Owners of gardens up to 2,000 m² want a robot lawn mower that works alone, without a buried wire, also beside walls and under trees. The brand sells it online. It arrives by parcel, the owner sets it up single-handed, and every cracked cover or mower that keeps getting stuck comes back at the brand's cost. Owners must be able to change blades and battery with a screwdriver.

It charges at the brand's existing station. The station's tongue is 130 mm wide and 10 mm thick, centred 128 mm above the ground. It has two sprung contacts 90 mm apart, an infrared beacon between them, and a 25.2 V, 5 A supply.

The maker has plastics, machining, sheet-metal and assembly shops. Regular suppliers cover castings, forgings, extrusions, rubber, springs, textiles, motors and electronics.

| Need | Target or limit |
|---|---|
| Volume | 30,000 a year |
| Factory cost | €450 at most |
| Lawn | 2,000 m² in 12 h, charging included |
| Running time | 3.5 h a charge |
| Slope | 50%, in any direction |
| Edgings and roots | crosses 35 mm |
| Cutting height | 25 to 60 mm, set at the controls |
| Size | 730 x 490 x 320 mm at most |
| Mass | 20 kg at most, carried by one handle |
| Weather | outdoors all season; electronics IP66 |
| Safety | EN 50636-2-107; blades stand within 2 s of a stop or a lift |
| Stop control | found at a glance; takes a 150 N palm |
| Parcel | 0.5 m drop in its carton, nothing cracked |

## Design

**What the slope and the lawn ask**

1. *Drive force.* I budget 18 kg. On a 50% slope gravity pulls 177 N x 0.447 = 79 N, and rolling in grass at a tenth of the load adds 16 N. That is 95 N, or 5.2 N m at each of two 220 mm wheels.
2. *Area.* A 220 mm cut at 0.6 m/s covers 475 m²/h. If turns and overlap leave 70%, 2,000 m² takes 6 h of mowing and one recharge.

**Three driven wheels**

3. *Layout.* Two driven wheels and free casters are cheapest. But casters give no side force, so across a slope the rear wheels must hold the nose up by unequal drive. Four hub motors like the rear ones would bring the mower to 20 kg before their wheels and mounts. I choose two large rear wheels and one small front wheel that steers and drives.
4. *Rear drive.* Geared motors are lighter, but add noise and wear. I use direct drive in the hub: a 120 mm stator, 18 mm long, rated 5.5 N m and 12 N m peak. The rated torque asks 13.5 kPa of shear at the air gap (5.5 / (2π x 0.06² x 0.018)).
5. *Rear axle.* It is stainless 303 and hollow for the motor's lead. Its flats lie between a cast clamp and a 5 mm steel saddle. Take the whole mower on one wheel across the slope: 158 N, tripled for shocks, and 79 N sideways. The clamp's edge then sees 474 N x 33 mm + 79 N x 110 mm = 24 N m. The section there has 237 mm³, which gives 102 MPa. The saddle reaches 55 mm forward to a screw, so peak torque leaves about 220 N on the plastic floor.
6. *Front wheel.* It is 86 mm across, so its centre stands 8 mm above a 35 mm edge. Its motor gives 56 N at the tread at peak (2.4 / 0.043) to climb, while the rear wheels push.
7. *Steering.* It turns 90 degrees each way, so the mower can swing about the middle of its rear axle. With a third of the weight on the 61 mm tread, scrubbing takes about 0.8 x 59 x 0.061 / 4 = 0.7 N m; the geared motor gives 2.5. The kingpin's bearings stand 42 mm apart. A 640 N knock at the wheel loads them with 1.9 and 1.2 kN.

**Cutting, and stopping the cut**

8. *Blades.* Six swinging blades on a 200 mm disc give way to a stone, where a fixed bar would pass the blow to the shaft. The motor drives the disc directly: 0.25 N m at 2,500 rpm is 65 W, at 4.2 A.
9. *Height.* Tilting or lifting the whole chassis would move the sensors and the charging contacts. Only the cutter moves, 50 mm on two 8 mm rods. The Tr8x2 screw's lead angle is about 5 degrees, just under greased brass's friction angle (6 degrees at 0.1), so it holds at rest; whether it and the motor's worm gear hold while the cutter shakes them has to be tested.
10. *Lift detection.* The kingpin slides 4 mm in its bearings. When the nose leaves the ground the wheel drops, and a magnet trips a Hall switch at about 2.5 mm. A shell floating on bump switches would need its own mounts and seals; bumps are read from wheel current and an inertial sensor.
11. *Stop.* A large red key carries a magnet over two Hall switches, so nothing passes through the seal. Stop or loss of power drops a relay that lays the cutter motor on resistors.

**Finding the way, and keeping water out**

12. *Sensing.* Satellites alone fail under trees and beside walls, so a LiDAR and a camera look ahead; how well they find the way there without a wire is to be tested. They sit in the cover's front, and the antenna lies under a low cap; a mast or turret would suffer first in a dropped carton.
13. *Sealed room.* Tub and lid enclose battery lead, boards and the motors for steering and lift. Foam gaskets, 2.5 mm thick, are held to 1.6 mm by solid pads or bosses, so screw torque doesn't set the squeeze. Two necks on the lid bring panel board and satellite receiver into the same room.
14. *Cost and chassis.* A cast aluminium tub would need machining and coating. A €60,000 mould adds €2 a mower in the first year, and one PP-GF30 moulding carries bosses, battery bay and screw towers. The €450 aim settles it.
15. *Energy.* 21.6 V x 14 Ah is 302 Wh; at an estimated average of 62 W that lasts 4.9 h.

**Making**

- Covers: ASA, injection moulded, for sun and knocks. They are separate pieces, so a return needs only the cracked one.
- Tub, lid, hatch, guard: PP-GF30. Rims, disc, steering plate, bridge and gear: PA6-GF30, where load is higher. Upright shut-offs lean 3 degrees or more.
- Hubs, fork, clamps, motor cup, heat sink: die-cast A380. The hubs' bearing seats are turned in the same chucking as the spigots or rotor seats they must run true with.
- Axles and kingpin: turned stainless 303. Saddles, contacts, blades and sensor bracket: stamped.
- Tyres: moulded natural rubber. Gaskets: die-cut foam.
- Bought: motors, bearings, seals, battery, LiDAR, camera, computer, receiver, display, lead screw and standard screws.

**Leads**

- The front wheel's lead rises through the hollow kingpin into a free loop that takes the turn. The cutter's lead has slack for 50 mm.
- Plugs pass the wall holes first; slit grommets then close them.
- On the main board, signal plugs with different wiring have different pin counts.

**Assembly and service**

1. Set inserts in the tub; fit heat sink with computer.
2. Fit wiper, rods, cutter cup and lift drive.
3. Screw on the steering module, then saddles, rear wheels and clamps.
4. Fit charging mouth and main board; plug in the leads.
5. Build the lid with sensors and top cover, plug in its leads while it is held up, close it and test for leaks with the battery bay blanked off, as the bay opens into the sealed room.
6. Add tail, shell and skirt; their screws don't show from above.
7. Fit hub, guard, disc and blades, then battery and hatch.

The owner reaches blades and battery from below: six blade screws, or six hatch screws and one plug, all screws cross-slotted.

**Check against the brief**

- Volume: not shown. Moulds, dies and stamping suit 30,000 a year; cycle times and the pace of assembly have to be worked out.
- Cost: not costed; the parts list has to be priced before release. The moulded chassis, fixed shell and single main board serve it.
- Lawn: about 10 h estimated, 6 h of mowing and 4 h to fill the pack (14 / 5 = 2.8 h, and the slow end); to be tested.
- Running time: 4.9 h on paper; to be tested. Cells of 2.5 Ah would last 3.48 h, just short of 3.5 and with no reserve, so the pack has 3.5 Ah cells, at a higher price. With 12 W allowed for the brakes asked for below, 21.6 x 14 / (62 + 12) = 4.1 h.
- Slope: missed, since the mower can roll once it is switched off; the brakes that this takes are set out below. Drive torque is to be tested. At the 19 kg allowed below, 5.5 N m is needed against 5.5 rated, without the front wheel; the 12 N m peak covers a short climb, but the motors' heat on a long one and the assumed rolling resistance have to be checked. Grip is to be tested: straight uphill the tyres must pass 0.6 of their load (95 / 158); parked nose down on their brakes, the rear ones carry about half the weight and must pass some 0.9 of it (79 / 88). Grass will hardly give that, so the controller turns the front wheel across the slope before it switches off, and all three tyres share the pull at 0.5 (79 / 158); after a sudden loss of power the mower may still slide. Against that the front wheel needs a spring-set brake too, or the steering a reserve supply that turns it. Near 50% straight uphill the nose hardly weighs on the kingpin, so a bump could stop the cutter at once. The lift switch therefore has to stay tripped for 0.3 s before it does; whether that is long enough has to be tested.
- 35 mm edges: to be tested. The guard hangs 13 mm below the blades, only 7 mm off the ground at the lowest cut, so the controller halts before an edge that the sensors show and raises the cutter first; after a bump it backs off and does the same. The caps under the front axle are 3 mm thick there, which gives 35.5 mm on hard ground; at 5 mm they would hang 33.5 mm up, and a root beside the wheel could catch them. They have bevels fore and aft, since the tyre sinks into turf. Their screws take only 0.3 N m, which keeps the thin bed near 127 MPa (375 N x 9.5 mm / 28 mm³).
- Cutting height: met, 20 to 70 mm against 25 to 60, set with the keys.
- Size: met as drawn, 655.5 x 445 x 289.7 mm against 730 x 490 x 320.
- Mass: met as drawn, 17.8 kg against 20. Brakes may add 1.1 kg, since at 19 kg the slope takes all of the rear wheels' rated torque (5.2 x 19 / 18 = 5.5 N m). At 19 kg, lifting at the handle puts about 142 N on each of the two nearest screws (186 x 130 / 85 / 2); the strength of the cover's lip is to be tested.
- Station: the mouth, 128 mm up, narrows to about 136 x 12 mm at the frame round the infrared receivers, which stops the tongue of 130 x 10, and the pads span 72 to 124 mm for contacts 90 mm apart. But they lie 4 mm behind that frame, so the reach of the station's contacts has to be measured; docking to be tested.
- IP66 and a season outdoors: to be tested.
- Safety: missed, until a lift by the handle stops the blades without the controller; the rest is to be tested. The disc's stop is estimated at 1.4 s, and at 1.7 s with the lift switch's delay. Its two brake resistors have 0.82 ohm each; 1.5 ohm would take 1.9 s, and leave no room for the delay. At first 15.7 / (0.5 + 0.82) = 12 A flow, nearly three times the motor's rated 4.2 A, which motor and relay must be ordered to bear. A lift by the handle raises the tail first, which only the controller senses, not the switch at the kingpin. The rear axles are clamped fast and can't trip a switch, so a grip in the handle must, and drop the relay too, without the controller; a tail raised by its edge still rests on the controller; that point stays open until a second switch senses it or the controller is proved fail-safe to the standard. Fingers about 25 mm apart keep a foot out of the guard; without the five in the middle ahead and the seven at the back, it would be open behind, and ahead over some 160 mm. The foot probe is still the test to watch, and tall grass may pass less well.
- Stop control: found at a glance, met by a red key of 46 x 70 mm on top of a dark cover. Under the palm the key rests with its whole rim on its well's floor; the cover's strength at 150 N is to be tested.
- Carton drop: to be tested, as is set-up by one person, who must lift up to 19 kg, brakes included, out of the carton.
- Blade and battery change: met, six cross-slotted screws for either.

There is no friction brake: switched off on a slope, the mower can roll. Each rear wheel needs a spring-set brake for at least 83 x 0.11 / 2 = 4.6 N m at 19 kg, released by power; it costs mass, money and running time. The hubs are full and must widen for it: the size limit leaves 22 mm a side ((490 - 445) / 2).

The model that follows has neither these brakes, nor the front wheel's brake or the steering's reserve supply, nor the switch in the handle. All three must be in it before release. Still to be worked out are the brakes' size, current and place in a wider hub, and the grip's travel, spring, seal and lead.

design.py (build123d, millimetres) builds the pieces and their assembly, and ends with product, the parts list, where each made piece names the folder of its shop programs. Its other words: bodies: what moves as one, the first standing still; joins: how the copies of a body hold; joints: a tree, each at 0 in the pose drawn; holds_by: the pair that keeps a setting, or hand, or load; lifted: off the floor for this move; stops: copies that meet at the end of a range; couples: gears, screws, belts and cables; rolls: how it runs on the floor; springs: their two ends; cables: drawn only; order: each copy with the way it comes from, and how far; show: about six seconds of the product at work; along: threaded on before the wire is fixed; yearly: how many are made in a year; spec: the ratings, loads, sizes and flows of such a product; drives: what moves each axis; tools: tool points with their payload; unit: two parts of one bought reducer or screw. Part 1 of 5:

FILE: design.py
"""Robot lawn mower with three driven wheels, LiDAR and a powered cutting height.

x is forward, y is left, z is up; the origin is on the ground under the rear axle.
Covers and chassis are drawn where they sit; wheels, shafts and gears about their own axes.
"""

import math
from collections import namedtuple
from functools import cache
from itertools import accumulate

from build123d import *


# ---------------------------------------------------------------- axes
AXLE_Z, WHEEL_D = 110, 220
DISC_X, CUT_HEIGHT, LIFT_TRAVEL = 153, 70, 50
STEER_X, FRONT_Z, STEER_RANGE = 401, 43, 90  # one steered and driven wheel under the nose
WHEEL_DROP = 4  # the kingpin slides down this far when the nose is lifted

# ---------------------------------------------------------------- moulding
WALL, THIN, RIB = 3, 2.5, 1.8
DRAFT, FINE_DRAFT = 1, 0.6
SHUT_OFF = 3  # the lean of an upright edge along which the mould's halves shut on each other
CORNER_R, FINE_R, SPIGOT_R = WALL / 2, 1, 0.8  # inside corners between walls, between thin or low ones, and under a gasket's lip
GATE_ROOM = 0.5  # a flat that keeps a gate's vestige off the piece beside it
GAP = 0.3  # between covers
Screw = namedtuple("Screw", "d pilot clear boss")  # thread-forming screws for plastics, and their holes
LARGE, SMALL, TINY = Screw(3.9, 3.1, 4.4, 8.4), Screw(2.9, 2.3, 3.3, 6.2), Screw(2.2, 1.75, 2.5, 4.8)
TOWER_D = 14.4
GASKET, SQUEEZED, GASKET_W, PAD_D = 2.5, 1.6, 5.5, 7.2  # closed-cell foam; pads beside each gasket set its squeeze
TOWER_RING, TOWER_RECESS = (4, 1), (6.4, 0.8)  # an O-ring round each screw that leaves the lid
LEAD_D, FRONT_LEAD_D, WIRE_D, THIN_LEAD_D, WIRE_PITCH = 4.5, 3.5, 2.2, 2, 4.4
TUB_HOLE, LID_HOLE, BREATHER_HOLE = 22, 13, 10  # each lead's plug passes its hole; a slit grommet then closes it
COLLAR_D, COLLAR_H = 11.4, 2  # round the heads of the screws in the underside
GLANDS, GLAND_L = {"Rear": (LEAD_D, 9.5), "Front": (FRONT_LEAD_D, 5.4), "Kingpin": (FRONT_LEAD_D, 13.5)}, 8  # inside, outside
GLUE, RACE_GRIP = 0.03, 0.02  # play in a bonded seat; interference on a bearing's outer ring
RACE_PLAY = 0.02  # in the wheels the outer rings turn and are pressed in; the inner ones stand still, and slide onto the axle up to its collar

# ---------------------------------------------------------------- skin
NOSE_X, TAIL_X, HEM_Z = 482, -173, 67
SEAM_NOSE_Z, SEAM_SLOPE, TAIL_SEAM_Z = 123, 0.082, 174
ARCH_R = 121
# The shell's character lines, station by station from nose to tail:
# foot (x, y), arch lip, shoulder crease, bottom and top of the hood's step (behind: the arch's inner edge), collar
FOOT_Z = 108
SHELL_LINES = [
    ((483, 0), (481, 0, 145), (478, 0, 166), (455, 0, 186), (452, 0, 191), (395, 0, 227)),
    ((481, 55), (479, 55, 145), (476, 54, 166), (453, 50, 186), (450, 49, 191), (392, 42, 227)),
    ((474, 106), (472, 105, 146), (468, 103, 168), (445, 95, 188), (442, 94, 193), (386, 80, 228)),
    ((455, 147), (453, 145, 148), (448, 141, 172), (428, 127, 193), (425, 125, 198), (374, 107, 229)),
    ((427, 174), (425, 171, 151), (420, 166, 178), (403, 148, 199), (401, 146, 204), (354, 124, 232)),
    ((388, 190), (387, 186, 156), (384, 180, 188), (368, 160, 208), (367, 158, 212), (328, 132, 236)),
    ((320, 198), (320, 192, 162), (320, 185, 203), (305, 166, 220), (305, 163, 223), (280, 136, 242)),
    ((245, 199), (245, 193, 170), (245, 186, 219), (240, 167, 232), (240, 161, 236), (225, 138, 248)),
    ((188, 201), (184, 195, 178), (182, 187, 233), (180, 168, 241), (180, 159, 245), (175, 140, 253)),
    ((150, 207), (140, 202, 187), (136, 188, 244), (135, 171, 249), (135, 159, 252), (130, 141, 256)),
    ((112, 215), (98, 209, 203), (95, 189, 257), (95, 176, 259), (95, 164, 261), (92, 142, 255)),
    ((60, 216), (55, 211, 228), (50, 191, 270), (50, 182, 271), (50, 173, 272), (50, 144, 252)),
    ((0, 215), (0, 211, 239), (0, 192, 277), (0, 184, 278), (0, 177, 279), (0, 147, 250)),
    ((-60, 214), (-55, 210, 228), (-60, 193, 269), (-60, 185, 270), (-60, 176, 271), (-48, 146, 249)),
    ((-100, 213), (-95, 210, 204), (-105, 193, 246), (-105, 183, 248), (-105, 173, 250), (-80, 136, 243)),
    ((-126, 212), (-120, 209, 174), (-135, 193, 213), (-136, 179, 216), (-137, 165, 219), (-98, 123, 236)),
    ((-143, 209), (-133, 208, 146), (-149, 193, 179), (-150, 171, 191), (-151, 149, 203), (-107, 108, 230)),
    ((-158, 197), (-152, 198, 128), (-155, 187, 151), (-157, 157, 172), (-159, 127, 194), (-114, 91, 224)),
    ((-169, 150), (-167, 150, 124), (-165, 148, 138), (-165, 122, 164), (-164, 96, 190), (-120, 69, 219)),
    ((-177, 72), (-176, 72, 124), (-175, 70, 138), (-172, 60, 163), (-169, 50, 189), (-125, 37, 215)),
    ((-180, 0), (-178, 0, 124), (-177, 0, 138), (-174, 0, 163), (-171, 0, 189), (-127, 0, 214)),
]
CHIN_Z, CHIN_SLOPE = 97, 22  # the skirt's nose falls back below this height
HEM_LEDGE = [(128, 230, 0), (128, 172, 5), (360, 170, 30), (425, 128, 4), (455, 160, 0), (400, 230, 0)]  # the hem turns in along each side
CHIN_PLAN = [(481, 0), (479, 55), (472, 105), (455, 147), (432, 184), (390, 220), (300, 240), (150, 245), (60, 215), (15, 120), (5, 0)]
# The tail in plan: height, x in the middle, the corner's two edges
TAIL_ROWS = [(HEM_Z - 6, -156, (-139, 191), (-117, 207)), (132, -171, (-149, 192), (-121, 209)), (TAIL_SEAM_Z + 6, TAIL_X, (-151, 193), (-122, 210))]
NOTCH_TOP, NOTCH_HALF, NOTCH_FOOT, NOTCH_R = 132, 151, 175, 30
INSERT_BORDER, INSERT_DEPTH = 10, 7
GRIP_W, GRIP_Z0, GRIP_Z1, GRIP_X = 114, 80, 119, -149
# The top cover's lines: its edge, the crest, and the border of its crowned floor (x, y)
HEAD_LINES = [
    ((401, 0, 268), (367, 0, 273), (360, 0)),
    ((399, 45, 268), (366, 43, 273), (359, 41)),
    ((393, 86, 267), (361, 80, 272), (354, 77)),
    ((380, 113, 266), (351, 105, 270), (345, 101)),
    ((357, 132, 265), (335, 122, 269), (330, 116)),
    ((326, 138.5, 265), (312, 130.5, 269), (309, 123)),
    ((270, 141.3, 265), (265, 135, 269), (263, 126)),
    ((195, 144, 265), (195, 137, 269), (195, 128)),
    ((120, 146, 266), (125, 139, 269), (135, 128)),
    ((60, 148, 267), (72, 136, 271), (90, 125)),
    ((5, 149, 268), (28, 127, 276), (56, 116)),
    ((-42, 144, 269), (-8, 111, 280), (32, 100)),
    ((-74, 126, 270), (-30, 86, 283), (18, 77)),
    ((-95, 93, 270), (-41, 58, 284), (12, 52)),
    ((-107, 48, 270), (-46, 29, 285), (10, 26)),
    ((-110, 0, 270), (-48, 0, 285), (9, 0)),
]
HEAD_MIDDLE_X, HEAD_EDGE_Z = 200, 265
WELL_PLAN, WELL_Z = [(402.5, 0, 500), (396.5, 85, 60), (366, 139, 62), (-28, 152, 300), (-103.5, 146, 60), (-129, 80, 200), (-139, 0, 350)], 258  # the shell's opening for it
DECK_Z, HEAD_DRAFT = 213, 1.5
CROWN_Z, CROWN_R = 273, 1500
BROW_Z, LIP_Z, FASCIA_X = 262, 264, 357
FASCIA_MIDDLE_Z, FASCIA_KNEE_Z = 247, 230  # its seam leans about the first height; under the shell its own edge is upright, which leaves room for its gate
VENT_X, VENT_L, VENT_Z = 145, 90, 232  # a gap in each side of the top cover, under the shell, lets out rain and heat
RING_AT, RING_R, DRUM_Z = (262, -61), 103, 275
SCOOP_LINES = [  # under the top cover's tail: the edge at the shell, the ridge, the foot and the top of the finger wall
    ((60, 0, 250), (45, 0, 252), (35, 0, 252), (25, 0, 265)),
    ((50, 90, 250), (38, 80, 252), (28, 72, 252), (20, 66, 265)),
    ((10, 145, 252), (5, 135, 254), (2, 128, 254), (0, 122, 265)),
    ((-30, 150, 254), (-28, 142, 255), (-27, 134, 254), (-25, 128, 265)),
    ((-62, 148, 252), (-54, 138, 253), (-49, 130, 252), (-43, 123, 265)),
    ((-92, 137, 241), (-77, 126, 244), (-65, 117, 243), (-55, 110, 265)),
    ((-111, 117, 229), (-92, 108, 234), (-76, 100, 233), (-64, 95, 265)),
    ((-123, 91, 219), (-102, 84, 226), (-83, 78, 226), (-69, 74, 265)),
    ((-131, 62, 213), (-109, 57, 222), (-88, 53, 222), (-72, 50, 265)),
    ((-135, 31, 210), (-113, 28, 220), (-91, 26, 220), (-74, 25, 265)),
    ((-137, 0, 209), (-114, 0, 219), (-92, 0, 219), (-75, 0, 265)),
]
SCOOP_X = -46
GROOVE_ANGLE, TAIL_GROOVE_PITCH, BROW_GROOVE_PITCH, GROOVE_DEPTH = -42, 5.5, 7.5, 0.7
SEAM_INSET, SEAM_END_X = 1.8, 345  # the seam round the top cover's smooth panel
MOUTH_W, MOUTH_H, MOUTH_R, MOUTH_Z = 152, 38, 12, 128
SOCKET_BACK_X, SOCKET_PART_X, SOCKET_TAB_Z = 462, 471, 130
CONTACT_Y, CONTACT_L, CONTACT_W, CONTACT_T, CONTACT_TAIL, CONTACT_HOLE = 36, 26, 8, 0.5, 6, 20
MOUTH_GUIDE = [(SOCKET_BACK_X - 1, 42, 5.5, 9.2), (477, 70, 6.5, 8.6)]  # at each end: x, inner y, faces above the middle
DOCK_SENSOR_Y, DOCK_SENSOR_D = 8, 8
DOCK_FRAME, DOCK_RIBS = (33, 18), (21.5, 27)  # round the two sensors, and upright beside them
WIRE_SHELF = (-44, 62, 117.3, 119.1)  # y and z of a shelf behind the mouth, which carries its wires past the fork
SHELF_X = 454.2

# ---------------------------------------------------------------- controls and sensors
STOP_AT, STOP_L, STOP_W, STOP_TOP, STOP_TRAVEL, STOP_FLOOR = (204, 84), 46, 70, 279, 5, 260
STOP_SLEEVE_Z, STOP_SLEEVE_TOP, STOP_DRAIN = 253, 271, (185.5, 84)  # two greased sleeves guide the key's posts; a hole drains its well
KEY_MAGNET, KEY_MAGNET_Z, POCKET_D, POCKET_Z = (10, 3), 261.8, 14.5, 256.3  # it dips into a pocket over the Hall switches
STOP_POSTS = [(STOP_AT[0], STOP_AT[1] + side * 22) for side in (-1, 1)]
SPRING_D, SPRING_WIRE, SPRING_L = 12.5, 0.8, STOP_TOP - THIN - STOP_FLOOR
DISPLAY_AT, GLASS_L, GLASS_W, GLASS_Z = (258, 84), 49, 65, 272
KEYS = [(300, 52 + 18 * k) for k in range(4)]
KEY_L, KEY_W, KEYPAD_Z = 11, 14, 262.5
KEYPAD_MAT = (KEYPAD_Z - 0.8, KEYPAD_Z + 0.2)  # its two faces
KEYPAD_GROOVE, KEYPAD_RIM, KEYPAD_RIM_H = 1.6, 2.1, 2  # the keypad's rim is squeezed across in a groove round the keys' sleeves, and seals there
BOARD_T, PANEL_Z = 1.6, 250
# A wall under the top cover stands on a gasket on a raised neck of the lid, so that this board lies in the sealed room
PANEL_PLAN = [(231, 41.5, 3), (321, 41.5, 3), (321, 128, 3), (231, 128, 3), (231, 93, 7), (195, 93, 3), (195, 75, 3), (231, 75, 7)]
PANEL_WALL = (1.75, 3.75)  # its two faces, outside the board's edge
PANEL_SOCKET_AT, LIGHT_SOCKETS = (262, 60), {"ring": (282, 52), "lamp": (282, 66)}  # on its underside
PANEL_SCREWS = [(236, 46.5), (236, 123), (316, 46.5), (316, 123)]
RING_TOP, RING_RIDGE_R, LIGHT_R, CAP_R, CAP_Z = 289.7, 76, 59, 55, 283
ANTENNA_Z, LED_T, LIGHT_FOOT_R = 264, 2.5, 63.5  # the light ring's foot is bonded all round, outside the LED ring
RECEIVER_AT, AERIAL_PORT_AT, AERIAL_PORT = (RING_AT[0], RING_AT[1] - 7), (RING_AT[0], RING_AT[1] + 25), 24  # the well opens into a second neck of the lid
RING_NOTCHES, RING_DRAIN_R, RING_DRAIN_D = 6, 88, 6  # rain leaves the ring's dish under its lip, then through the drum
RING_LIP_Z, RING_WAIST_Z = DRUM_Z + LED_T + 2, DRUM_Z + LED_T + 3.6
LIDAR_AT, CAMERA_AT, LAMP_AT = (34, 241), (-35, 243), (-74, 249)  # (y, z)
LIDAR_LENSES = [(-24.5, 14), (0, 22), (24.5, 14)]
LIDAR_W, LIDAR_H, LIDAR_X, FRAME_X = 70, 28, 397, 389
BRACKET_X, BRACKET_T, BRACKET_Z, BRACKET_TOP, BRACKET_FOOT_X, BRACKET_HALF = 364, 2, 221, 259, 345, 99
BRACKET_SCREWS = [(352, y) for y in (-80, 0, 80)]
FASCIA_SCREWS = [(-90, 250), (86, 250)]
SENSOR_SCREWS = [(LIDAR_AT[0] + side * 27, LIDAR_AT[1]) for side in (-1, 1)] + [(CAMERA_AT[0] + side * 12, CAMERA_AT[1]) for side in (-1, 1)]
BRACKET_HOLES = [(12, LIDAR_AT), (12, CAMERA_AT), (8, LAMP_AT), *((4.5, at) for at in FASCIA_SCREWS), *((3.4, at) for at in SENSOR_SCREWS)]

# ---------------------------------------------------------------- chassis
BAY_Z, FLOOR_Z, CEILING_Z, RIM_Z, FLANGE = 75, 116, 126, 160, 11.5
LID_Z = RIM_Z + SQUEEZED
TUB_PLAN = [(454, 100, 45), (395, 154, 60), (-95, 154, 40), (-136, 114, 30), (-144, 0, 300)]
BAY_PLAN = [(60, 93, 5), (-31, 93, 6), (-31, 138, 6), (-100, 138, 36), (-134, 108, 24), (-142, 0, 300)]
TUB_SIDE = [(-200, BAY_Z), (18, BAY_Z), (48, CEILING_Z), (246, CEILING_Z), (258, FLOOR_Z - 10), (500, FLOOR_Z - 10), (500, 200), (-200, 200)]
DECK_PLAN = [(405, 78, 30), (350, 146, 30), (-66, 146, 20), (-100, 105, 20)]
DOME, DOME_Z = (74, 138, -84, 70, 12), 244  # room for the lift's motor
LID_SCREWS_NEAR = [(440, 122), (330, 160), (230, 160), (120, 160), (58, 160), (-56, 160), (-108, 148), (-144, 80)]
TAIL_SCREWS_NEAR = [(-148, 36), (-142, 100)]
SOCKET_SCREWS_NEAR = [(460, 85)]
SHELL_POSTS = [(296, 176, 194), (152, 177, 220), (-120, 168, 208)]  # (x, y, height of the tower)
SKIRT_POSTS = [(352, 175, 130), (186, 176, 144)]
COVER_POSTS, COVER_POST_Z = [(337, 108), (325, -112), (198, 30), (145, 116), (145, -116), (30, 100), (30, -100), (-55, 55), (-55, -55)], 247
SCOOP_POST, SCOOP_POST_Z = (-112, 50), 205
INSERT_EARS, INSERT_EAR_X, INSERT_EAR_Z = (-110, 0, 110), -153, 141
TAIL_TAB_Z = TAIL_SEAM_Z - GAP - WALL
BATTERY_X, BATTERY_L, BATTERY_W, BATTERY_H = -83, 72, 172, 72
HATCH_Z, BATTERY_Z = BAY_Z - SQUEEZED, BAY_Z + 2  # the pack stands on the hatch's ribs, level with the top of its lip
BATTERY_TOP, BATTERY_RIBS = BATTERY_Z + BATTERY_H + 2.6, (-66, -22, 22, 66)
HATCH_PLAN = [(-29, 106, 8), (-131, 106, 14), (-140, 0, 300)]
HATCH_SCREWS = [(-42, 98), (-42, -98), (-122, 98), (-122, -98), (-35, 0), (-131, 0)]
HATCH_FINS, HATCH_FIN_PITCH, HATCH_FIN_Z = 8, 24, 61
RADIO_SCREWS, RADIO_Z = [(-100, -42), (-100, 42)], 166
SINK_X, SINK_L, SINK_W, PLINTH_Z, FINS, FIN_PITCH, FIN_Z = 301, 56, 138, 102, 11, 11.3, 94
SINK_Z, SINK_T, SINK_EAR_W, SINK_EAR_Y, SINK_EAR_Z = PLINTH_Z + WALL + SQUEEZED, 4, 44, 106, 129
SINK_SCREWS = [(SINK_X + dx, side * 100) for dx in (-15, 15) for side in (1, -1)]
COMPUTER_SCREWS, COMPUTER_Z = [(SINK_X + dx, side * 58) for dx in (-18, 18) for side in (1, -1)], SINK_Z + SINK_T + 7
MAIN_PLAN, MAIN_Z = (230, 345, -103, 136, 4), 141
MAIN_SCREWS = [(238, 97), (238, -97), (238, 0), (338, 97), (338, -97), (238, 130), (338, 130)]
AXLE_LEAD_Y, AXLE_LEAD_Z, NOSE_LEAD = 109, 135, (424, 92)
HEAD_LEADS = [(334, at[0]) for at in (LIDAR_AT, CAMERA_AT, LAMP_AT)]
BREATHER_AT, BATTERY_PLUG_AT, BATTERY_PLUG_HOLE = (20, 40), (-72, 0), 22

# ---------------------------------------------------------------- rear wheels: z runs outward from the mower's middle
TYRE_IN, TYRE_OUT, TYRE_R, RIM_R, LUG_ROWS, LUG_FOOT, LUG_TIP = 173.5, 218, 98, 91, 36, 10.5, 3.5
LUG_NOTCH = [(14.5, 0), (12, 6), (7.5, 6), (5, 0)]  # from the tread's middle, depth
COVER_R, COVER_EDGE, COVER_FACE, COVER_T, STAR_FLOOR, HUB_CAP_D, HUB_CAP_Z = 93, 215.5, 221, 2.2, 214, 53, 222.5
STAR = [(55, -10, 3), (85, 0, 4), (85, 19, 4)]  # one point of five: radius, angle, rounding
RIM_WEB, RIM_DISH, RIM_SCREW_R, RIM_KEYS, TYRE_STRETCH = 205, 208.5, 75.5, 10, 2  # the tyre's bore is drawn as moulded
HUB_FACE, HUB_FLANGE, HUB_FLANGE_R, HUB_BORE, ROTOR_END = 176, 182, 80.5, 132, 203
HUB_END, HUB_COVER_T, HUB_SPIGOT = 208, 3, 5
REAR_STACK, REAR_WEB, REAR_YOKE, REAR_STATOR_R, REAR_SLOTS, REAR_MAGNETS = (183, 201), (193, 197), (38, 44), 60, 27, 30
ROTOR_IRON = 0.6  # the steel's share of the wall of each wheel's rotor ring; the rest is magnet
INNER_BEARING, OUTER_BEARING, HUB_SEAL = (17, 35, 10), (15, 32, 9), (17, 30, 5)
OUTER_BEARING_Z, HUB_SEAL_Z = 198, 170
RING_GROOVE = (128.8, HUB_FACE + 1.2, HUB_FACE + 3.8)  # for an O-ring 128 x 2: diameter, from, to
AXLE_END, AXLE_FLAT, AXLE_FLAT_END, AXLE_BORE, AXLE_BORE_END, AXLE_WINDOW = 125, 12, 163, 8.5, 190, (6, 189.5)
AXLE_PEG, AXLE_PEG_D, AXLE_GLAND = 130, 5, 135  # a peg on the clamp keeps the axle from sliding out
# (radius, from); the collar is knurled for the stator
REAR_AXLE = [(7.5, AXLE_END), ((INNER_BEARING[0] - RACE_PLAY) / 2, 164), (10.02, HUB_FACE + INNER_BEARING[2]), ((OUTER_BEARING[0] - RACE_PLAY) / 2, OUTER_BEARING_Z), (0, 206.5)]
CLAMP_PLAN = [(-28, 97, 5), (28, 97, 5), (28, 141, 2), (42, 141, 3), (42, AXLE_FLAT_END - 0.1, 3), (-42, AXLE_FLAT_END - 0.1, 3), (-42, 141, 3), (-28, 141, 2)]
CLAMP_SCREWS = [(side * 14.5, y) for y in (128, 143) for side in (1, -1)]
# Each axle's flats lie between the clamp and a steel saddle, which bears on the inserts and reaches forward as a torque arm. The screws take 1.5 N m.
SADDLE_PLAN, SADDLE_T = [(-22.5, 116.5, 3), (62.5, 116.5, 5), (62.5, 131, 5), (22.5, 162, 5), (-22.5, 162, 3)], 5
SADDLE_Z, ARM_SCREW = FLOOR_Z + SADDLE_T, (55, 124)
SADDLE_HOLES = [(5, ARM_SCREW), *((5.3, at) for at in CLAMP_SCREWS)]
CLAMP_ARCH_R, CLAMP_ARCH_Z = 60, 90

# ---------------------------------------------------------------- front wheel (z along its axle) and steering
FRONT_TYRE_R, FRONT_TYRE_W, KNOBS, KNOB_ROW = 39, 61, 10, 18.5
FRONT_HUB_R, FRONT_HUB_FACE, FRONT_HUB_END, FRONT_HUB_BORE, FRONT_SCREW_R = 35, 27, 35.3, 60, 32.4
FRONT_GROOVE = (57.6, 24, 26)  # for an O-ring 57 x 1.5: diameter, from, to
FRONT_STACK, FRONT_YOKE, FRONT_STATOR_R, FRONT_SLOTS, FRONT_MAGNETS = (-17, 13), (9, 13), 26.3, 18, 20
FRONT_BEARING, FRONT_BEARING_Z, FRONT_SEAL = (12, 24, 6), 23, (12, 20, 4)
FRONT_SEAT_R = (FRONT_BEARING[0] - RACE_PLAY) / 2
FRONT_AXLE = [(FRONT_SEAT_R, -44), (7.52, -FRONT_BEARING_Z), (FRONT_SEAT_R, FRONT_BEARING_Z), (0, 44)]  # the collar is knurled for the stator
FRONT_FLAT, FRONT_FLAT_FROM, FRONT_BORE, FRONT_BORE_END, FRONT_WINDOW, FRONT_GLAND = 9, 36.4, 5, 17, (4, 20), 33
FORK_IN, FORK_OUT, FORK_TOP, FORK_CROWN, FORK_BOSS_Z, FORK_LEAD_Y = 37, 59, 101, 90, 110, 51.5
FORK_FOOT = FRONT_Z + FRONT_FLAT / 2
FORK_SLOT = [(-4.2, 44.5, 2), (4.2, 44.5, 2), (4.2, 55.6, 2), (-4.2, 55.6, 2)]  # for the wheel's lead
COUPLING_D, COUPLING_Z, COUPLING_L = 7.5, 55, 26  # the lead parts in the fork's cheek; either half passes slot and kingpin
FORK_DRAIN = (50, 55.5, 3)  # in the back of each cheek: y, z, diameter
CAP_SCREWS, CAP_EAR, CAP_BED, CAP_SLOT = [(side * 13.5, 47) for side in (1, -1)], 6, 3, 12.1  # the bed clears a 35 mm edge; being thin, it lets the screws take 0.3 N m
PLATE_Z = FLOOR_Z - SQUEEZED - WALL
PLATE_PLAN = [(-45, 46, 8), (-54, -21, 30), (-45, -88, 8), (45, -88, 8), (51, -21, 30), (45, 46, 8)]  # about the kingpin
PLATE_SCREWS = [(-37, 38), (37, 38), (-47, -21), (43, -21), (-37, -80), (37, -80)]
STEER_OPENING = (-32, 32, -60, 32, 6)
LOWER_BEARING, UPPER_BEARING, KINGPIN_SEAL = (20, 32, 7), (17, 30, 7), (24, 32, 4)
KINGPIN_SEAL_Z, LOWER_BEARING_Z, UPPER_BEARING_Z = 112, 120, 162
LOWER_BEARING_TOP, UPPER_BEARING_TOP = LOWER_BEARING_Z + LOWER_BEARING[2], UPPER_BEARING_Z + UPPER_BEARING[2]
GEAR_Z, GEAR_W, BRIDGE_Z, MODULE, GEAR_TEETH, PINION_TEETH = 130, 8, 141, 1.25, 45, 17
PINION_Y = -MODULE * (GEAR_TEETH + PINION_TEETH) / 2
PINION_HUB, PINION_FOOT, PINION_SCREW_Z, BACKLASH = 17, GEAR_Z - 7, GEAR_Z - 3.5, 0.12
GEAR_SHAFT, PINION_BORE = (6, 5.5), (6.03, 5.53)  # the gear motors' shaft and its seat: across, and over the flat
STEER_STOP, STOP_RIB, STOP_PLAY = (33, 39, GEAR_Z + 4), 3, 5  # an arc under the bridge (inside, outside, foot) meets a rib of the gear 5 degrees past the range
# The kingpin is knurled where the fork sits; greased, it slides in both inner rings and in its gear, with 0.04 of play
KINGPIN_STEP, KINGPIN_TOP = 146, 191
KINGPIN = [(10.02, 98), (12, FORK_BOSS_Z), (LOWER_BEARING[0] / 2 - 0.02, LOWER_BEARING_Z), (UPPER_BEARING[0] / 2 - 0.02, KINGPIN_STEP), (0, KINGPIN_TOP)]
KINGPIN_BORE, KINGPIN_FLAT, KINGPIN_GLAND = 12, 17.2, KINGPIN_TOP - 9
CLIP_GROOVE = (16.2, UPPER_BEARING_TOP + WHEEL_DROP, UPPER_BEARING_TOP + WHEEL_DROP + 1.1)  # DIN 471 for 17 mm
BRIDGE_PLAN, BRIDGE_SCREWS = (-31, 31, -57, 31, 6), [(25, 25), (-25, 25), (25, -25), (-25, -25)]
BRIDGE_PILOT = 1.5  # how far each post of the plate enters the bridge
PILOT_PLAY, POST_PLAY = 0.06, 0.8  # the first post locates the bridge, the last clocks it in a slot, and the other two only carry it
STEER_MOTOR_SCREWS = [(side * 10, PINION_Y) for side in (1, -1)]
ANGLE_SCREWS, LIFT_SENSOR_SCREW, ANGLE_Z = [(15, 15), (-15, -15)], (-15, 15), 175
RING_MAGNET = (UPPER_BEARING[0] + GLUE, 23, 4)
ANGLE_MAGNET = (*RING_MAGNET[:2], RING_MAGNET[2] + WHEEL_DROP)  # it fills the encoder with the wheel up or down
LIFT_TRIP, LIFT_SENSOR_FACE = 2.5, 7  # the Hall switch's middle lies this far below its magnet's; the height of its face
LIFT_SENSOR_TOP = KINGPIN_TOP - RING_MAGNET[2] / 2 - LIFT_TRIP + LIFT_SENSOR_FACE / 2

# ---------------------------------------------------------------- cutter and lift: x and y from the disc's axis
DISC_R, PIVOT_R, BLADES, DISC_Z, LOBE_Z, RECESS_D, RECESS_Z = 100, 87, 6, CUT_HEIGHT + 1, 66, 75, 77
SCALLOP = [(71, -7, 7), (71, 7, 7), (90, 14.5, 12), (94, 30, 50), (90, 45.5, 12)]  # one of six: radius, angle, rounding
BLADE_L, BLADE_W, BLADE_T, BLADE_HEEL, BLADE_HOLE, BLADE_BEVEL, BLADE_LAND = 35, 18, 0.6, 12, 7, 15, 0.1
SHOULDER_D, SHOULDER_L, BLADE_HEAD_D, BLADE_HEAD_H, BLADE_THREAD_L = 6, 1.2, 10, 2.4, 7
BLADE_NECK, BLADE_RUN_OUT, BLADE_CROSS_Z = 3.1, 1.1, 0.6  # M4, rolled, with a relief under the shoulder
HUB_Z, HUB_D, HUB_SCREW_R, HUB_TOP, SPIGOT_D, SET_SCREW_L = RECESS_Z + WALL, 48, 18, 91, 16, 6
DISC_CAP_D, DISC_CAP_Z = 21, 71  # the disc's closed middle covers the hub's screw
GUARD_Z, GUARD_FOOT, GUARD_SCREW_R, GUARD_THREAD = 89, 57, 33, 6.2
GUARD_PLAN = [(94, 134, 4), (-21, 134, 20), (-78, 109, 8), (-104, 85, 8)]
FINGERS, FINGER_ROOT, FINGER_TIP = (82, 105), 82, 123
COMB = [(143, 55), (143, 27), (143, 0)], [(-108, 82), (-121, 55), (-130, 27), (-130, 0)]  # tips of the fingers that keep a foot out, ahead and behind
CUP_Z, CUP_FLOOR, CUP_D, CUP_TOP, EAR_Z = GUARD_Z + WALL, 6, 76, 207, 187
MOTOR_D, MOTOR_L, MOTOR_SCREW_R, MOTOR_PILOT, SHAFT_D, SHAFT_FLAT = 57, 62, 19, 22, 8, 7
SHAFT_END, SHAFT_COLLAR, HUB_SEAT = RECESS_Z + 0.5, 11, (SHAFT_D + 0.03, SHAFT_FLAT + 0.03)  # a screw in the shaft's end draws the hub against the collar
HUB_WASHER, LEAD_WASHER = (4.3, 12, 1), (3.2, 9, 0.8)  # DIN 9021
MOTOR_GROOVE = (47.2, 52.8, 1.6)  # for an O-ring 48 x 2 under the motor: inside, outside, depth
RODS, ROD_D, BUSH_D, LEAD_AT, LEAD_PITCH = [(-39, 39), (-39, -39)], 8, 10, (-52, 0), 2
ROD_FLOAT = 1.2  # the second rod lies in slots, and takes its pitch from the cup
LIFT_MOTOR_H = 22
NUT_D, NUT_L, NUT_FLANGE, NUT_SCREWS = 10.2, 15, (10.5, 22, 3.5), [(LEAD_AT[0], side * 8) for side in (1, -1)]  # a T8 nut with a cut flange
FRAME_PLAN, FRAME_Z, FRAME_TOP = (-72, -23, -56, 56, 10), 141, 214
ROD_L = FRAME_TOP - CEILING_Z - 2 * WALL
LIFT_SHAFT_TOP = FRAME_TOP + LIFT_MOTOR_H + 0.3
FRAME_SCREWS = [(x, side * 62.5) for x in (-66, -31) for side in (1, -1)]
LIFT_MOTOR_SCREWS = [(LEAD_AT[0] + dx, y) for dx in (-9, 9) for y in (9, -24)]
HOME_AT, HOME_SCREW, HOME_MAGNET = (-46, 23), (-58, 23), (6, 3)
EARS = [*((rod, BUSH_D) for rod in RODS), (LEAD_AT, 10.5), (HOME_AT, HOME_MAGNET[0] + GLUE)]
WIPER = (CUP_D, 84, 5)  # its lip faces the grass; a screwed ring keeps it in its seat
WIPER_TOP, RETAINER_T, RETAINER_SCREWS = CEILING_Z + WALL + WIPER[2], 2, [(47.5, 0), (-15, 45), (-15, -45)]

# ---------------------------------------------------------------- sockets on the boards: (length, width, height), and each one's place
MOTOR_SOCKET, POWER_SOCKET, SIGNAL_SOCKET, PLUG_H = (18, 9.6, 12.8), (13.8, 9.6, 12.8), (17.4, 5.75, 7), 5  # Mini-Fit 8- and 6-way, XH 6-way
SATELLITE_SOCKET, COMPUTER_SOCKET, DOCK_SOCKET = (12.4, 5.75, 7), (14.9, 5.75, 7), (19.9, 5.75, 7)  # XH 4-, 5- and 7-way: each pin-out has a pin count of its own
PANEL_SOCKET, DATA_SOCKET, LIGHT_SOCKET = (22.4, 5.75, 7), (10.8, 4.3, 5), (5.9, 4.5, 6)  # XH 8-way, GH 6-way, PH 2-way
MOTOR_SOCKETS = {"left wheel": (243, 40), "right wheel": (243, -76), "cutter": (243, 114), "front wheel": (332, -6)}
POWER_SOCKETS = {"battery": (243, -18), "charge": (332, 82)}
SIGNAL_SOCKETS = {"lift": (240, -44), "steering": (335, -54)}
SATELLITE_SOCKETS, COMPUTER_SOCKETS, DOCK_SOCKETS = {"satellite": (290, -52.5)}, {"computer": (335, -78.75)}, {"dock": (335, 59.25)}
PANEL_SOCKETS = {"panel": (290, 44)}
DATA_SOCKETS, DATA_Z = {"lidar": (354, 18), "camera": (354, -2)}, COMPUTER_Z + 8  # on the computer, ahead of the main board


# ---------------------------------------------------------------- shapes that many pieces use
def lean(height, draft=DRAFT):
    """How far a drafted wall moves in over that height."""
    return abs(height) * math.tan(math.radians(draft))


def polar(r, angle):
    return (r * math.cos(math.radians(angle)), r * math.sin(math.radians(angle)))


def circle_of(r, count, start=0):
    return [polar(r, start + 360 * k / count) for k in range(count)]


def both(*spots):
    """Each spot and its twin on the other side."""
    return [(x, side * y, *rest) for x, y, *rest in spots for side in (1, -1)]


def whole(half):
    """A symmetric outline from its left half."""
    return [*half, *((x, -y, *rest) for x, y, *rest in reversed(half) if y)]


def rect(x0, x1, y0, y1, r=0):
    return [(x0, y0, r), (x1, y0, r), (x1, y1, r), (x0, y1, r)]


def centred(length, width, r=0, at=(0, 0)):
    return rect(at[0] - length / 2, at[0] + length / 2, at[1] - width / 2, at[1] + width / 2, r)


def outline(corners, z=0, inset=0):
    """A closed wire through corners (x, y) or (x, y, radius), counter-clockwise, moved in by inset."""
    points, arcs = [Vector(c[0], c[1], z) for c in corners], []
    for k, corner in enumerate(corners):
        come, go = (points[k] - points[k - 1]).normalized(), (points[(k + 1) % len(points)] - points[k]).normalized()
        turn = math.copysign(1, come.cross(go).Z)
        mitre = Vector(0, 0, 1).cross(come + go) / (1 + come.dot(go))
        tip, r = points[k] + mitre * inset, max(corner[2] - turn * inset, 0.3) if corner[2:] and corner[2] else 0
        reach = r * math.tan(math.acos(come.dot(go)) / 2)
        arcs.append((tip - come * reach, tip + (mitre - mitre.normalized()) * (turn * r), tip + go * reach))
    edges = []
    for (start, middle, end), following in zip(arcs, arcs[1:] + arcs[:1]):
        edges += [Edge.make_three_point_arc(start, middle, end)] if start != end else []
        edges.append(Edge.make_line(end, following[0]))
    return Wire(edges)


def prism(corners, z0, z1, draft=DRAFT, inset=0, on=Plane.XY):
    """The outline at z0, narrowing toward z1 by the draft (widening, if that is negative)."""
    return Solid.make_loft([on * outline(corners, z0, inset), on * outline(corners, z1, inset + lean(z1 - z0, draft))], ruled=True)


def pin(d, z0, z1, at=(0, 0), draft=DRAFT, on=Plane.XY):
    """A round boss or hole, d across at z0, narrowing toward z1 by the draft."""
    plane = Plane(on.from_local_coords((*at[:2], z0)), x_dir=on.x_dir, z_dir=on.z_dir * (z1 - z0))
    return Solid.make_cone(d / 2, d / 2 - lean(z1 - z0, draft), abs(z1 - z0), plane) if draft else Solid.make_cylinder(d / 2, abs(z1 - z0), plane)


def bore(d, z0, z1, at=(0, 0), on=Plane.XY):
    return pin(d, z0, z1, at, 0, on)


def rib(a, b, thickness, z0, z1):
    """A drafted rib from a to b, that thick at its root z0."""
    along = Vector(b[0] - a[0], b[1] - a[1])
    return prism(rect(0, along.length, -thickness / 2, thickness / 2), z0, z1, FINE_DRAFT, on=Plane((*a[:2], 0), x_dir=along, z_dir=(0, 0, 1)))


def section(points):
    """Half of a round piece's section, from (radius, z) points, to be revolved about Z."""
    return Face(Wire.make_polygon([(r, 0, z) for r, z in points]))


def rounded_section(points):
    """The same, from (radius, z) or (radius, z, rounding) points."""
    return Plane.XZ * Face(outline(points))


def across(profile, y0=-300, y1=300, inset=0):
    """A side profile of (x, z) or (x, z, radius) corners, drawn out from y0 to y1."""
    return Solid.extrude(Plane.XZ.offset(-y0) * Face(outline(profile, 0, inset)), (0, y1 - y0, 0))


def tab(a, b, width, z0, z1):
    """A lug from a to b, round about b."""
    along = Vector(b[0] - a[0], b[1] - a[1])
    end, half = along.length + width / 2, width / 2
    return prism([(0, -half), (end, -half, half - 0.5), (end, half, half - 0.5), (0, half)], z0, z1, on=Plane((*a[:2], 0), x_dir=along, z_dir=(0, 0, 1)))


def boss(screw, at, tip, root, on=Plane.XY):
    """A boss for a thread-forming screw, cored down to the wall that it stands on."""
    return pin(screw.boss, tip, root, at, -FINE_DRAFT, on).cut(pin(screw.pilot, tip, root, at, FINE_DRAFT, on))


def tower(at, top, foot):
    """A hollow stand-off that takes a screw from below: its outside, and the two holes in it."""
    return pin(TOWER_D, top, foot, at, -FINE_DRAFT), pin(TOWER_D - 2 * THIN, top - WALL, foot - 1, at, -FINE_DRAFT), bore(LARGE.clear, top - WALL, top, at)


def up_to(feature, skin, start, way):
    """A boss or web, cut off inside the curved wall that a line from start meets."""
    hits = [hit for hit in skin.find_intersection_points(Axis(start, way)) if (hit[0] - Vector(start)).dot(Vector(way)) > 0]
    point, normal = min(hits, key=lambda hit: (hit[0] - Vector(start)).length)
    normal *= math.copysign(1, normal.dot(Vector(way)))
    return feature.split(Plane(point + normal * 1.3, z_dir=normal), Keep.BOTTOM)


def cut(*shapes):
    add(list(shapes), mode=Mode.SUBTRACT)


def rounded(shape, r=CORNER_R, low=-math.inf, high=math.inf, room=False, least=35):
    """A body with a radius in its inside corners between two heights; of a room that is to be cut out, the edges that will be such corners."""
    solid, sides, corners = shape.solid(), {}, []
    for face in solid.faces():
        for edge in face.edges():
            sides.setdefault(edge, []).append(face)
    for edge, faces in sides.items():
        point = edge.position_at(0.5)
        if len(faces) == 2 and low < point.Z < high:
            a, b = (face.normal_at(point) for face in faces)
            if a.get_angle(b) > least and solid.is_inside(point + (a - b).normalized() * 0.1) != room:
                corners.append(edge)
    return solid.fillet(r, corners)


def loops(lines, spacing):
    """Closed curves through character lines, in lengths of five stations; each line is its left half, from nose to tail."""
    steps = [math.dist(a, b) for a, b in zip(spacing, spacing[1:])]
    steps, rings = [*reversed(steps), *steps], []
    knots = list(accumulate([0, *steps]))
    for line in lines:
        p = [Vector(x, -y, z) for x, y, z in line[:0:-1]] + [Vector(point) for point in line]
        rates = [(b - a) / step for a, b, step in zip(p, p[1:], steps)]
        ways = [(rates[k - 1] * steps[k] + rates[k] * steps[k - 1]) / (steps[k] + steps[k - 1]) for k in [*range(len(steps)), 0]]
        rings.append([Edge.make_spline(p[k:k + 6], [ways[k], ways[k + 5]], parameters=knots[k:k + 6], scale=False) for k in range(0, len(steps), 5)])
    return rings


def strips(rings):
    """Faces that run straight from each ring of edges to the next."""
    return [Face.make_surface_from_curves(a, b) for first, second in zip(rings, rings[1:]) for a, b in zip(first, second)]


def sewn(faces):
    return Solid(Shell(faces)).fix()


def band(lines, spacing):
    """The solid within character lines, of which the first and last are level."""
    rings = loops(lines, spacing)
    return sewn([*strips(rings), Face(Wire(rings[0])), Face(Wire(rings[-1]))])


def inward(lines, wall):
    """The character lines of a skin's inner face, one wall in. The first and last stay level."""
    grid, moved = [[Vector(p) for p in line] for line in lines], []
    for j, line in enumerate(grid):
        row = []
        for k, point in enumerate(line):
            along = Vector(0, 1 if k == 0 else -1, 0) if point.Y == 0 else (line[k + 1] - point).normalized() + (point - line[k - 1]).normalized()
            ways = [grid[i + 1][k] - grid[i][k] for i in (j - 1, j) if 0 <= i < len(grid) - 1]
            a, b = [way.cross(along).normalized() for way in (ways[0], ways[-1])]
            step = (a + b) * (wall / (1 + a.dot(b)))
            row.append((point.X + step.X, point.Y and point.Y + step.Y, point.Z + step.Z * (len(ways) - 1)))
        moved.append(row)
    return moved


def shifted(plan, z, inset=0):
    """A half outline at height z (or at its own heights), moved in by inset."""
    points, row = [Vector(p[0], p[1]) for p in plan], []
    for k, point in enumerate(points):
        along = Vector(0, 1 if k == 0 else -1) if point.Y == 0 else (points[k + 1] - point).normalized() + (point - points[k - 1]).normalized()
        step = Vector(0, 0, 1).cross(along).normalized() * inset
        row.append((point.X + step.X, point.Y and point.Y + step.Y, plan[k][2] if z is None else z))
    return row


# ---------------------------------------------------------------- the skin, from which the covers are cut
def seam_z(x):
    return SEAM_NOSE_Z + (NOSE_X - x) * SEAM_SLOPE


def crown_z(y):
    return CROWN_Z - y * y / 2 / CROWN_R


def tail_x(y, z):
    """Where the tail's outer face lies."""
    low, high = TAIL_ROWS[:2] if z <= TAIL_ROWS[1][0] else TAIL_ROWS[1:]
    a, b = [middle + (corner[0] - middle) * (y / corner[1]) ** 2 for _, middle, corner, _ in (low, high)]
    return a + (b - a) * (z - low[0]) / (high[0] - low[0])


def shell_lines():
    foot, *lines = map(list, zip(*SHELL_LINES))
    return [[(x, y, FOOT_Z) for x, y in foot], *lines]


def sheet(lines, wall, spacing, foot=None):
    """A wall behind character lines; its inner face ends level with the first, or at foot."""
    beyond = [tuple(2 * Vector(b) - Vector(a)) for a, b in zip(*lines[-2:])]
    level, *inner, _ = inward([*lines, beyond], wall)
    return sewn(strips(loops([*lines, *inner[::-1], foot or level, lines[0]], spacing)))


@cache
def shell_skin():
    return rounded(sheet(shell_lines(), WALL, shell_lines()[2]))


def wheel_arch():
    """Ahead of the wheel, its edge leaves the circle on a tangent."""
    (x, rise), foot = polar(ARCH_R, SHUT_OFF), 30
    edge = [(x + lean(AXLE_Z + rise - foot, SHUT_OFF), foot), (x, AXLE_Z + rise)]
    return bore(2 * ARCH_R, -300, 300, (0, AXLE_Z), Plane.XZ).fuse(across([(0, foot), *edge, (0, AXLE_Z + rise)])).clean()


def under_seam(drop=0):
    """All that lies below the shell's lower edge."""
    edge = [(560, seam_z(560) - drop), (60, seam_z(60) - drop), (-60, TAIL_SEAM_Z - drop), (-250, TAIL_SEAM_Z - drop)]
    return across([(-250, 20), (560, 20), *edge])


def under_hem():
    return across(rect(-250, 560, 10, HEM_Z))


def mouth(inset=0):
    """The charging mouth's outline (y, z); it is widest at the seam."""
    half, low, high = MOUTH_W / 2 - inset, MOUTH_Z - MOUTH_H / 2 + inset, MOUTH_Z + MOUTH_H / 2 - inset
    return [(-half, low, MOUTH_R - inset), (half, low, MOUTH_R - inset), (half - 1, high, MOUTH_R - inset), (1 - half, high, MOUTH_R - inset)]


def mouth_notch(side):
    """The shell's (1) or the skirt's (-1) share of the opening for the mouth; its ends lean out toward the seam."""
    rise, r = side * (MOUTH_H / 2 + GAP), MOUTH_R + GAP
    half = MOUTH_W / 2 - (1 if side > 0 else 0.6)
    wide = half + lean(2 * rise, SHUT_OFF)
    return prism([(-wide, MOUTH_Z - rise), (wide, MOUTH_Z - rise), (half, MOUTH_Z + rise, r), (-half, MOUTH_Z + rise, r)][::side], 440, 560, 0, on=Plane.YZ)

def notch(foot=HEM_Z - 22):
    """The outline (y, z) of the tail's black insert, carried on below the hem."""
    wide = NOTCH_HALF + (NOTCH_FOOT - NOTCH_HALF) * (NOTCH_TOP - foot) / (NOTCH_TOP - HEM_Z)
    return [(-wide, foot, 16), (wide, foot, 16), (NOTCH_HALF, NOTCH_TOP, NOTCH_R), (-NOTCH_HALF, NOTCH_TOP, NOTCH_R)]


def drum(inset, top):
    return pin(2 * (RING_R - 1 - inset + lean(DRUM_Z - DECK_Z + 10, HEAD_DRAFT)), DECK_Z - 10, top, RING_AT, HEAD_DRAFT)


def well(inset, top):
    return prism(whole(WELL_PLAN), DECK_Z - 15, top, HEAD_DRAFT, inset - lean(HEAD_EDGE_Z - DECK_Z + 15, HEAD_DRAFT))


def head_opening(top=300):
    """Where the top cover and its drum rise through the shell."""
    foot = DECK_Z - 15
    wider = lean(WELL_Z - foot, SHUT_OFF)
    return prism(whole(WELL_PLAN), foot, top, SHUT_OFF, -wider), pin(2 * (RING_R + wider), foot, top, RING_AT, SHUT_OFF)


def skirt_body(inset=0):
    foot, lip = shell_lines()[:2]
    seam = [tuple(Vector(a) + (Vector(b) - Vector(a)) * min((seam_z(a[0]) - a[2]) / (b[2] - a[2]), 0.5)) for a, b in zip(foot, lip)]
    levels = [[shifted(seam, z, inset + lean(1) * (seam_z(p[0]) - z))[k] for k, p in enumerate(seam)] for z in (HEM_Z - 8 - inset, 180 + inset)]
    chin = band([shifted(CHIN_PLAN, z, inset * 1.08 + lean(1, CHIN_SLOPE) * (CHIN_Z - z)) for z in (HEM_Z - 14, 190)], CHIN_PLAN)
    return band(levels, shell_lines()[2]) & chin


def tail_body(inset=0, rows=TAIL_ROWS, flare=1):
    wires = []
    for z, middle, (x0, y0), (x1, y1) in rows:
        corners = [(x0 + inset * 0.95, y0 - inset * 0.4), (x1 + inset * 0.3, y1 - inset), (-70 + inset, y1 + flare - inset)]
        left, right = [[Vector(x, side * y, z) for x, y in corners] for side in (1, -1)]
        path = left + right[::-1]
        wires.append(Wire([Edge.make_three_point_arc(right[0], (middle + inset, 0, z), left[0]), *(Edge.make_line(a, b) for a, b in zip(path, path[1:]))]))
    return Solid.make_loft(wires, ruled=True)


@cache
def head_skin():
    edge, crest, border = map(list, zip(*HEAD_LINES))
    base = [shifted(edge, DECK_Z - 8, -lean(p[2] - DECK_Z + 8, HEAD_DRAFT))[k] for k, p in enumerate(edge)]
    crown = [[(HEAD_MIDDLE_X + (x - HEAD_MIDDLE_X) * f, y * f, crown_z(y * f) if f > 0.2 else CROWN_Z) for x, y in border] for f in (1, 0.6, 0.15)]
    lowered = [[(x, y, z - WALL) for x, y, z in line] for line in (crest, *crown)]
    rings = loops([*crown[::-1], crest, edge, base, *inward([base, edge, crest], WALL)[:2], *lowered], edge)
    return sewn([*strips(rings), Face(Wire(rings[0])), Face(Wire(rings[-1]))])


def grooves(pitch, half_width, keep):
    """Parallel slanting grooves across the top cover's rim, where keep(point) holds."""
    edge, crest, _ = zip(*HEAD_LINES)
    outer, inner = [[part.geom_adaptor() for part in ring] for ring in loops([edge, crest], edge)]
    at = lambda curve, f: Vector(curve.Value(curve.FirstParameter() * (1 - f) + curve.LastParameter() * f))
    pairs = [(at(a, k / 30), at(b, k / 30)) for a, b in zip(outer, inner) for k in range(30)]
    side, paths = Vector(polar(1, GROOVE_ANGLE + 90)), {}
    for share in (0.08, 0.36, 0.64, 0.92):
        line = [a + (b - a) * share for a, b in pairs]
        for p, q in zip(line, line[1:] + line[:1]):
            s, t = p.dot(side) / pitch, q.dot(side) / pitch
            for n in range(math.ceil(min(s, t)), math.ceil(max(s, t))):
                if keep(point := p + (q - p) * ((n - s) / (t - s))):
                    paths.setdefault((n, t > s), []).append(point)
    vee = [side * (wide * half_width) + Vector(0, 0, high * GROOVE_DEPTH) for wide, high in ((0, -1), (1.8, 0.8), (1.9, 4), (-1.9, 4), (-1.8, 0.8))]
    return [Solid.make_loft([Wire.make_polygon([point + corner for corner in vee]) for point in path], ruled=True) for path in paths.values() if len(path) > 1]


def panel_seam():
    """The fine groove just inside the crest, from one side of the brow round the tail to the other."""
    edge, crest, border = zip(*HEAD_LINES)
    outer, inner = [[part.geom_adaptor() for part in ring] for ring in loops([crest, [(x, y, crown_z(y)) for x, y in border]], edge)]
    at = lambda curve, f: Vector(curve.Value(curve.FirstParameter() * (1 - f) + curve.LastParameter() * f))
    pairs = [(at(a, (k + 0.5) / 16), at(b, (k + 0.5) / 16)) for a, b in zip(outer, inner) for k in range(16)]
    nose = max(range(len(pairs)), key=lambda k: pairs[k][0].X)
    line = [(a + (b - a).normalized() * SEAM_INSET, (b - a).normalized()) for a, b in pairs[nose:] + pairs[:nose] if a.X < SEAM_END_X]
    vee = ((0, -GROOVE_DEPTH), (1, GROOVE_DEPTH), (-1, GROOVE_DEPTH))
    return Solid.make_loft([Wire.make_polygon([point + way * wide + Vector(0, 0, high) for wide, high in vee]) for point, way in line], ruled=True)


def aerial_port():
    return centred(AERIAL_PORT, AERIAL_PORT, 9, AERIAL_PORT_AT)


def panel_wall():
    """It ends within the crown, and within the drum where that crosses it."""
    inside, outside = PANEL_WALL
    wall = prism(PANEL_PLAN, COVER_POST_Z, DRUM_Z, -FINE_DRAFT, -outside).cut(prism(PANEL_PLAN, COVER_POST_Z, DRUM_Z, FINE_DRAFT, -inside))
    under_crown = block([(30, DECK_Z), (140, DECK_Z), *((y, crown_z(y) - 1.2) for y in range(140, 29, -22))], 150, 400, Plane.YZ)
    return [wall & under_crown, wall & drum(1.2, DRUM_Z - 1.5)]


def under_cover():
    foot = DECK_Z + GAP
    vent = [(VENT_X + VENT_L / 2 + 2, foot), (VENT_X + VENT_L / 2, VENT_Z), (VENT_X - VENT_L / 2, VENT_Z), (VENT_X - VENT_L / 2 - 2, foot)]
    return across([(-200, 150), (500, 150), (500, foot), *vent, (SCOOP_X + 0.3 + lean(LIP_Z - foot, SHUT_OFF), foot), (SCOOP_X + 0.3, LIP_Z), (-200, LIP_Z)])


def fascia_x(z):
    """Where the top cover's wall ends at the fascia."""
    return FASCIA_X + (z - FASCIA_MIDDLE_Z) * math.tan(math.radians(SHUT_OFF))


def fascia_zone(gap=0, knee=DECK_Z - 10):
    """Its upper edge falls toward the nose, as draft; below the knee its rear edge is upright."""
    foot, top = DECK_Z - 20, BROW_Z - gap
    return across([(fascia_x(knee) + gap, foot), (450, foot), (450, top - 0.5), (fascia_x(top) + gap, top + 0.5), (fascia_x(knee) + gap, knee)])


def under_fascia():
    return across([(300, 150), (500, 150), (500, DECK_Z + GAP + 1.5), (300, DECK_Z + GAP - 0.6)])


def on_rim(*near):
    """Places for screws on the chassis flange, on both sides."""
    line = outline(whole(TUB_PLAN), 0, -FLANGE / 2 - 0.5)
    return both(*((round(p.X, 1), round(p.Y, 1)) for p in (line.closest_points(Vertex(x, y, 0))[0] for x, y in near)))


LID_SCREWS, TAIL_SCREWS, SOCKET_SCREWS = on_rim(*LID_SCREWS_NEAR), on_rim(*TAIL_SCREWS_NEAR), on_rim(*SOCKET_SCREWS_NEAR)
LID_PEGS = on_rim((90, 160))
RING_SCREWS = [(RING_AT[0] + x, RING_AT[1] + y) for x, y in circle_of(RING_RIDGE_R, 3, 30)]
INSERT_SCREWS = [(INSERT_EAR_X, y, INSERT_EAR_Z) for y in INSERT_EARS]


# ---------------------------------------------------------------- covers
def make_shell():
    with BuildPart() as shell:
        add(shell_skin())
        for opening in (under_seam(), wheel_arch(), *head_opening(), mouth_notch(1)):
            cut(opening)
        add([up_to(boss(LARGE, (x, y), z, z + 36), shell_skin(), (x, y, z), (0, 0, 1)) for x, y, z in both(*SHELL_POSTS)])
    return shell.part


def make_skirt():
    with BuildPart() as skirt:
        add(skirt_body() & under_seam(GAP))
        cut(wheel_arch(), across(rect(-250, 100, 10, 300)), under_hem())
        cut(skirt_body(WALL))
        cut(mouth_notch(-1))
        wall, sole = skirt.part, skirt_body(WALL / 2)
        add([prism([(x, side * y, r) for x, y, r in HEM_LEDGE][::side], HEM_Z, HEM_Z + WALL, -2) & sole for side in (1, -1)])
        add(rounded(skirt.part, low=HEM_Z + WALL - 0.1, high=HEM_Z + WALL + 0.1), mode=Mode.REPLACE)
        for x, y, z in both(*SKIRT_POSTS):
            post, *holes = tower((x, y), z, HEM_Z)
            way = math.copysign(1, y)
            add([post, up_to(rib((x, y), (x, y + way * 30), THIN, HEM_Z, z - 6), wall, (x, y, CHIN_Z), (0, way, 0))])
            cut(*holes)
    return skirt.part


def slotted_tab(at, root_x, z, width):
    """A level tab from a wall at root_x, with a slot for a screw that is open at its tip."""
    tip_x = at[0] + math.copysign(4, at[0] - root_x)
    plate = prism(centred(width, WALL, 0, (at[1], z + WALL / 2)), root_x, tip_x, FINE_DRAFT, on=Plane.YZ)
    return plate.cut(tab((2 * tip_x - at[0], at[1]), at, LARGE.clear, z - 1, z + WALL + 1))


def make_tail_panel():
    with BuildPart() as tail:
        add(tail_body() & under_seam(GAP))
        cut(wheel_arch(), across(rect(-95, 100, 10, 300)), under_hem())
        cut(tail_body(WALL))
        wall = tail.part
        cut(prism(notch(), -200, -100, 0, -GAP, Plane.YZ))
        add([up_to(slotted_tab(at, TAIL_X, TAIL_TAB_Z - 1, 22), wall, (*at, TAIL_TAB_Z), (-1, 0, 0)) for at in TAIL_SCREWS])
        add([up_to(boss(SMALL, (y, z), x, x - 20, Plane.YZ), wall, (x, y, z), (-1, 0, 0)) for x, y, z in INSERT_SCREWS])
    return tail.part


def draped(corners, inset, depth):
    """An outline (y, z) laid on the tail's face, that much deeper."""
    spots = [[edge.position_at(k / 4) for k in range(5)] for edge in outline(corners, 0, inset).edges()]
    return [Edge.make_spline([(tail_x(p.X, p.Y) + depth, p.X, p.Y) for p in row], parameters=[0, 1, 2, 3, 4]) for row in spots]


def flat_at(corners, inset, x):
    return list((Plane.YZ * outline(corners, x, inset)).edges())


GRIP_PLAN = rect(-GRIP_W / 2, GRIP_W / 2, GRIP_Z0, GRIP_Z1 - 2, 8)


def make_tail_insert():
    grip, border = GRIP_PLAN, notch()
    outside = [flat_at(grip, 5, GRIP_X), draped(grip, 0, INSERT_DEPTH), draped(border, INSERT_BORDER, INSERT_DEPTH), draped(border, 0, 0)]
    inside = [draped(border, 0, WALL), draped(border, INSERT_BORDER - 1, INSERT_DEPTH + THIN), draped(grip, -1.5, INSERT_DEPTH + THIN), flat_at(grip, 3.5, GRIP_X + THIN)]
    with BuildPart() as insert:
        add(sewn([*strips(outside + inside), Face(Wire(outside[0])), Face(Wire(inside[-1]))]))
        cut(under_hem())
        for x, y, z in INSERT_SCREWS:
            root = tail_x(y, NOTCH_TOP) + 2
            arm = [Plane.YZ * outline(centred(width, 2.8, 0, (y, NOTCH_TOP - 1.4 + lean(end - root, SHUT_OFF + 1))), end) for width, end in ((12, root), (11.6, x + THIN))]
            add(Solid.make_loft(arm, ruled=True))
            add(prism(rect(y - 5, y + 5, NOTCH_TOP, z + 5, 0), x, x + THIN, on=Plane.YZ))
            cut(bore(SMALL.clear, x, x + THIN, (y, z), Plane.YZ))
    return insert.part


def key_sleeves():
    return rect(KEYS[0][0] - 9, KEYS[0][0] + 9, KEYS[0][1] - 9.5, KEYS[-1][1] + 9.5, 4)
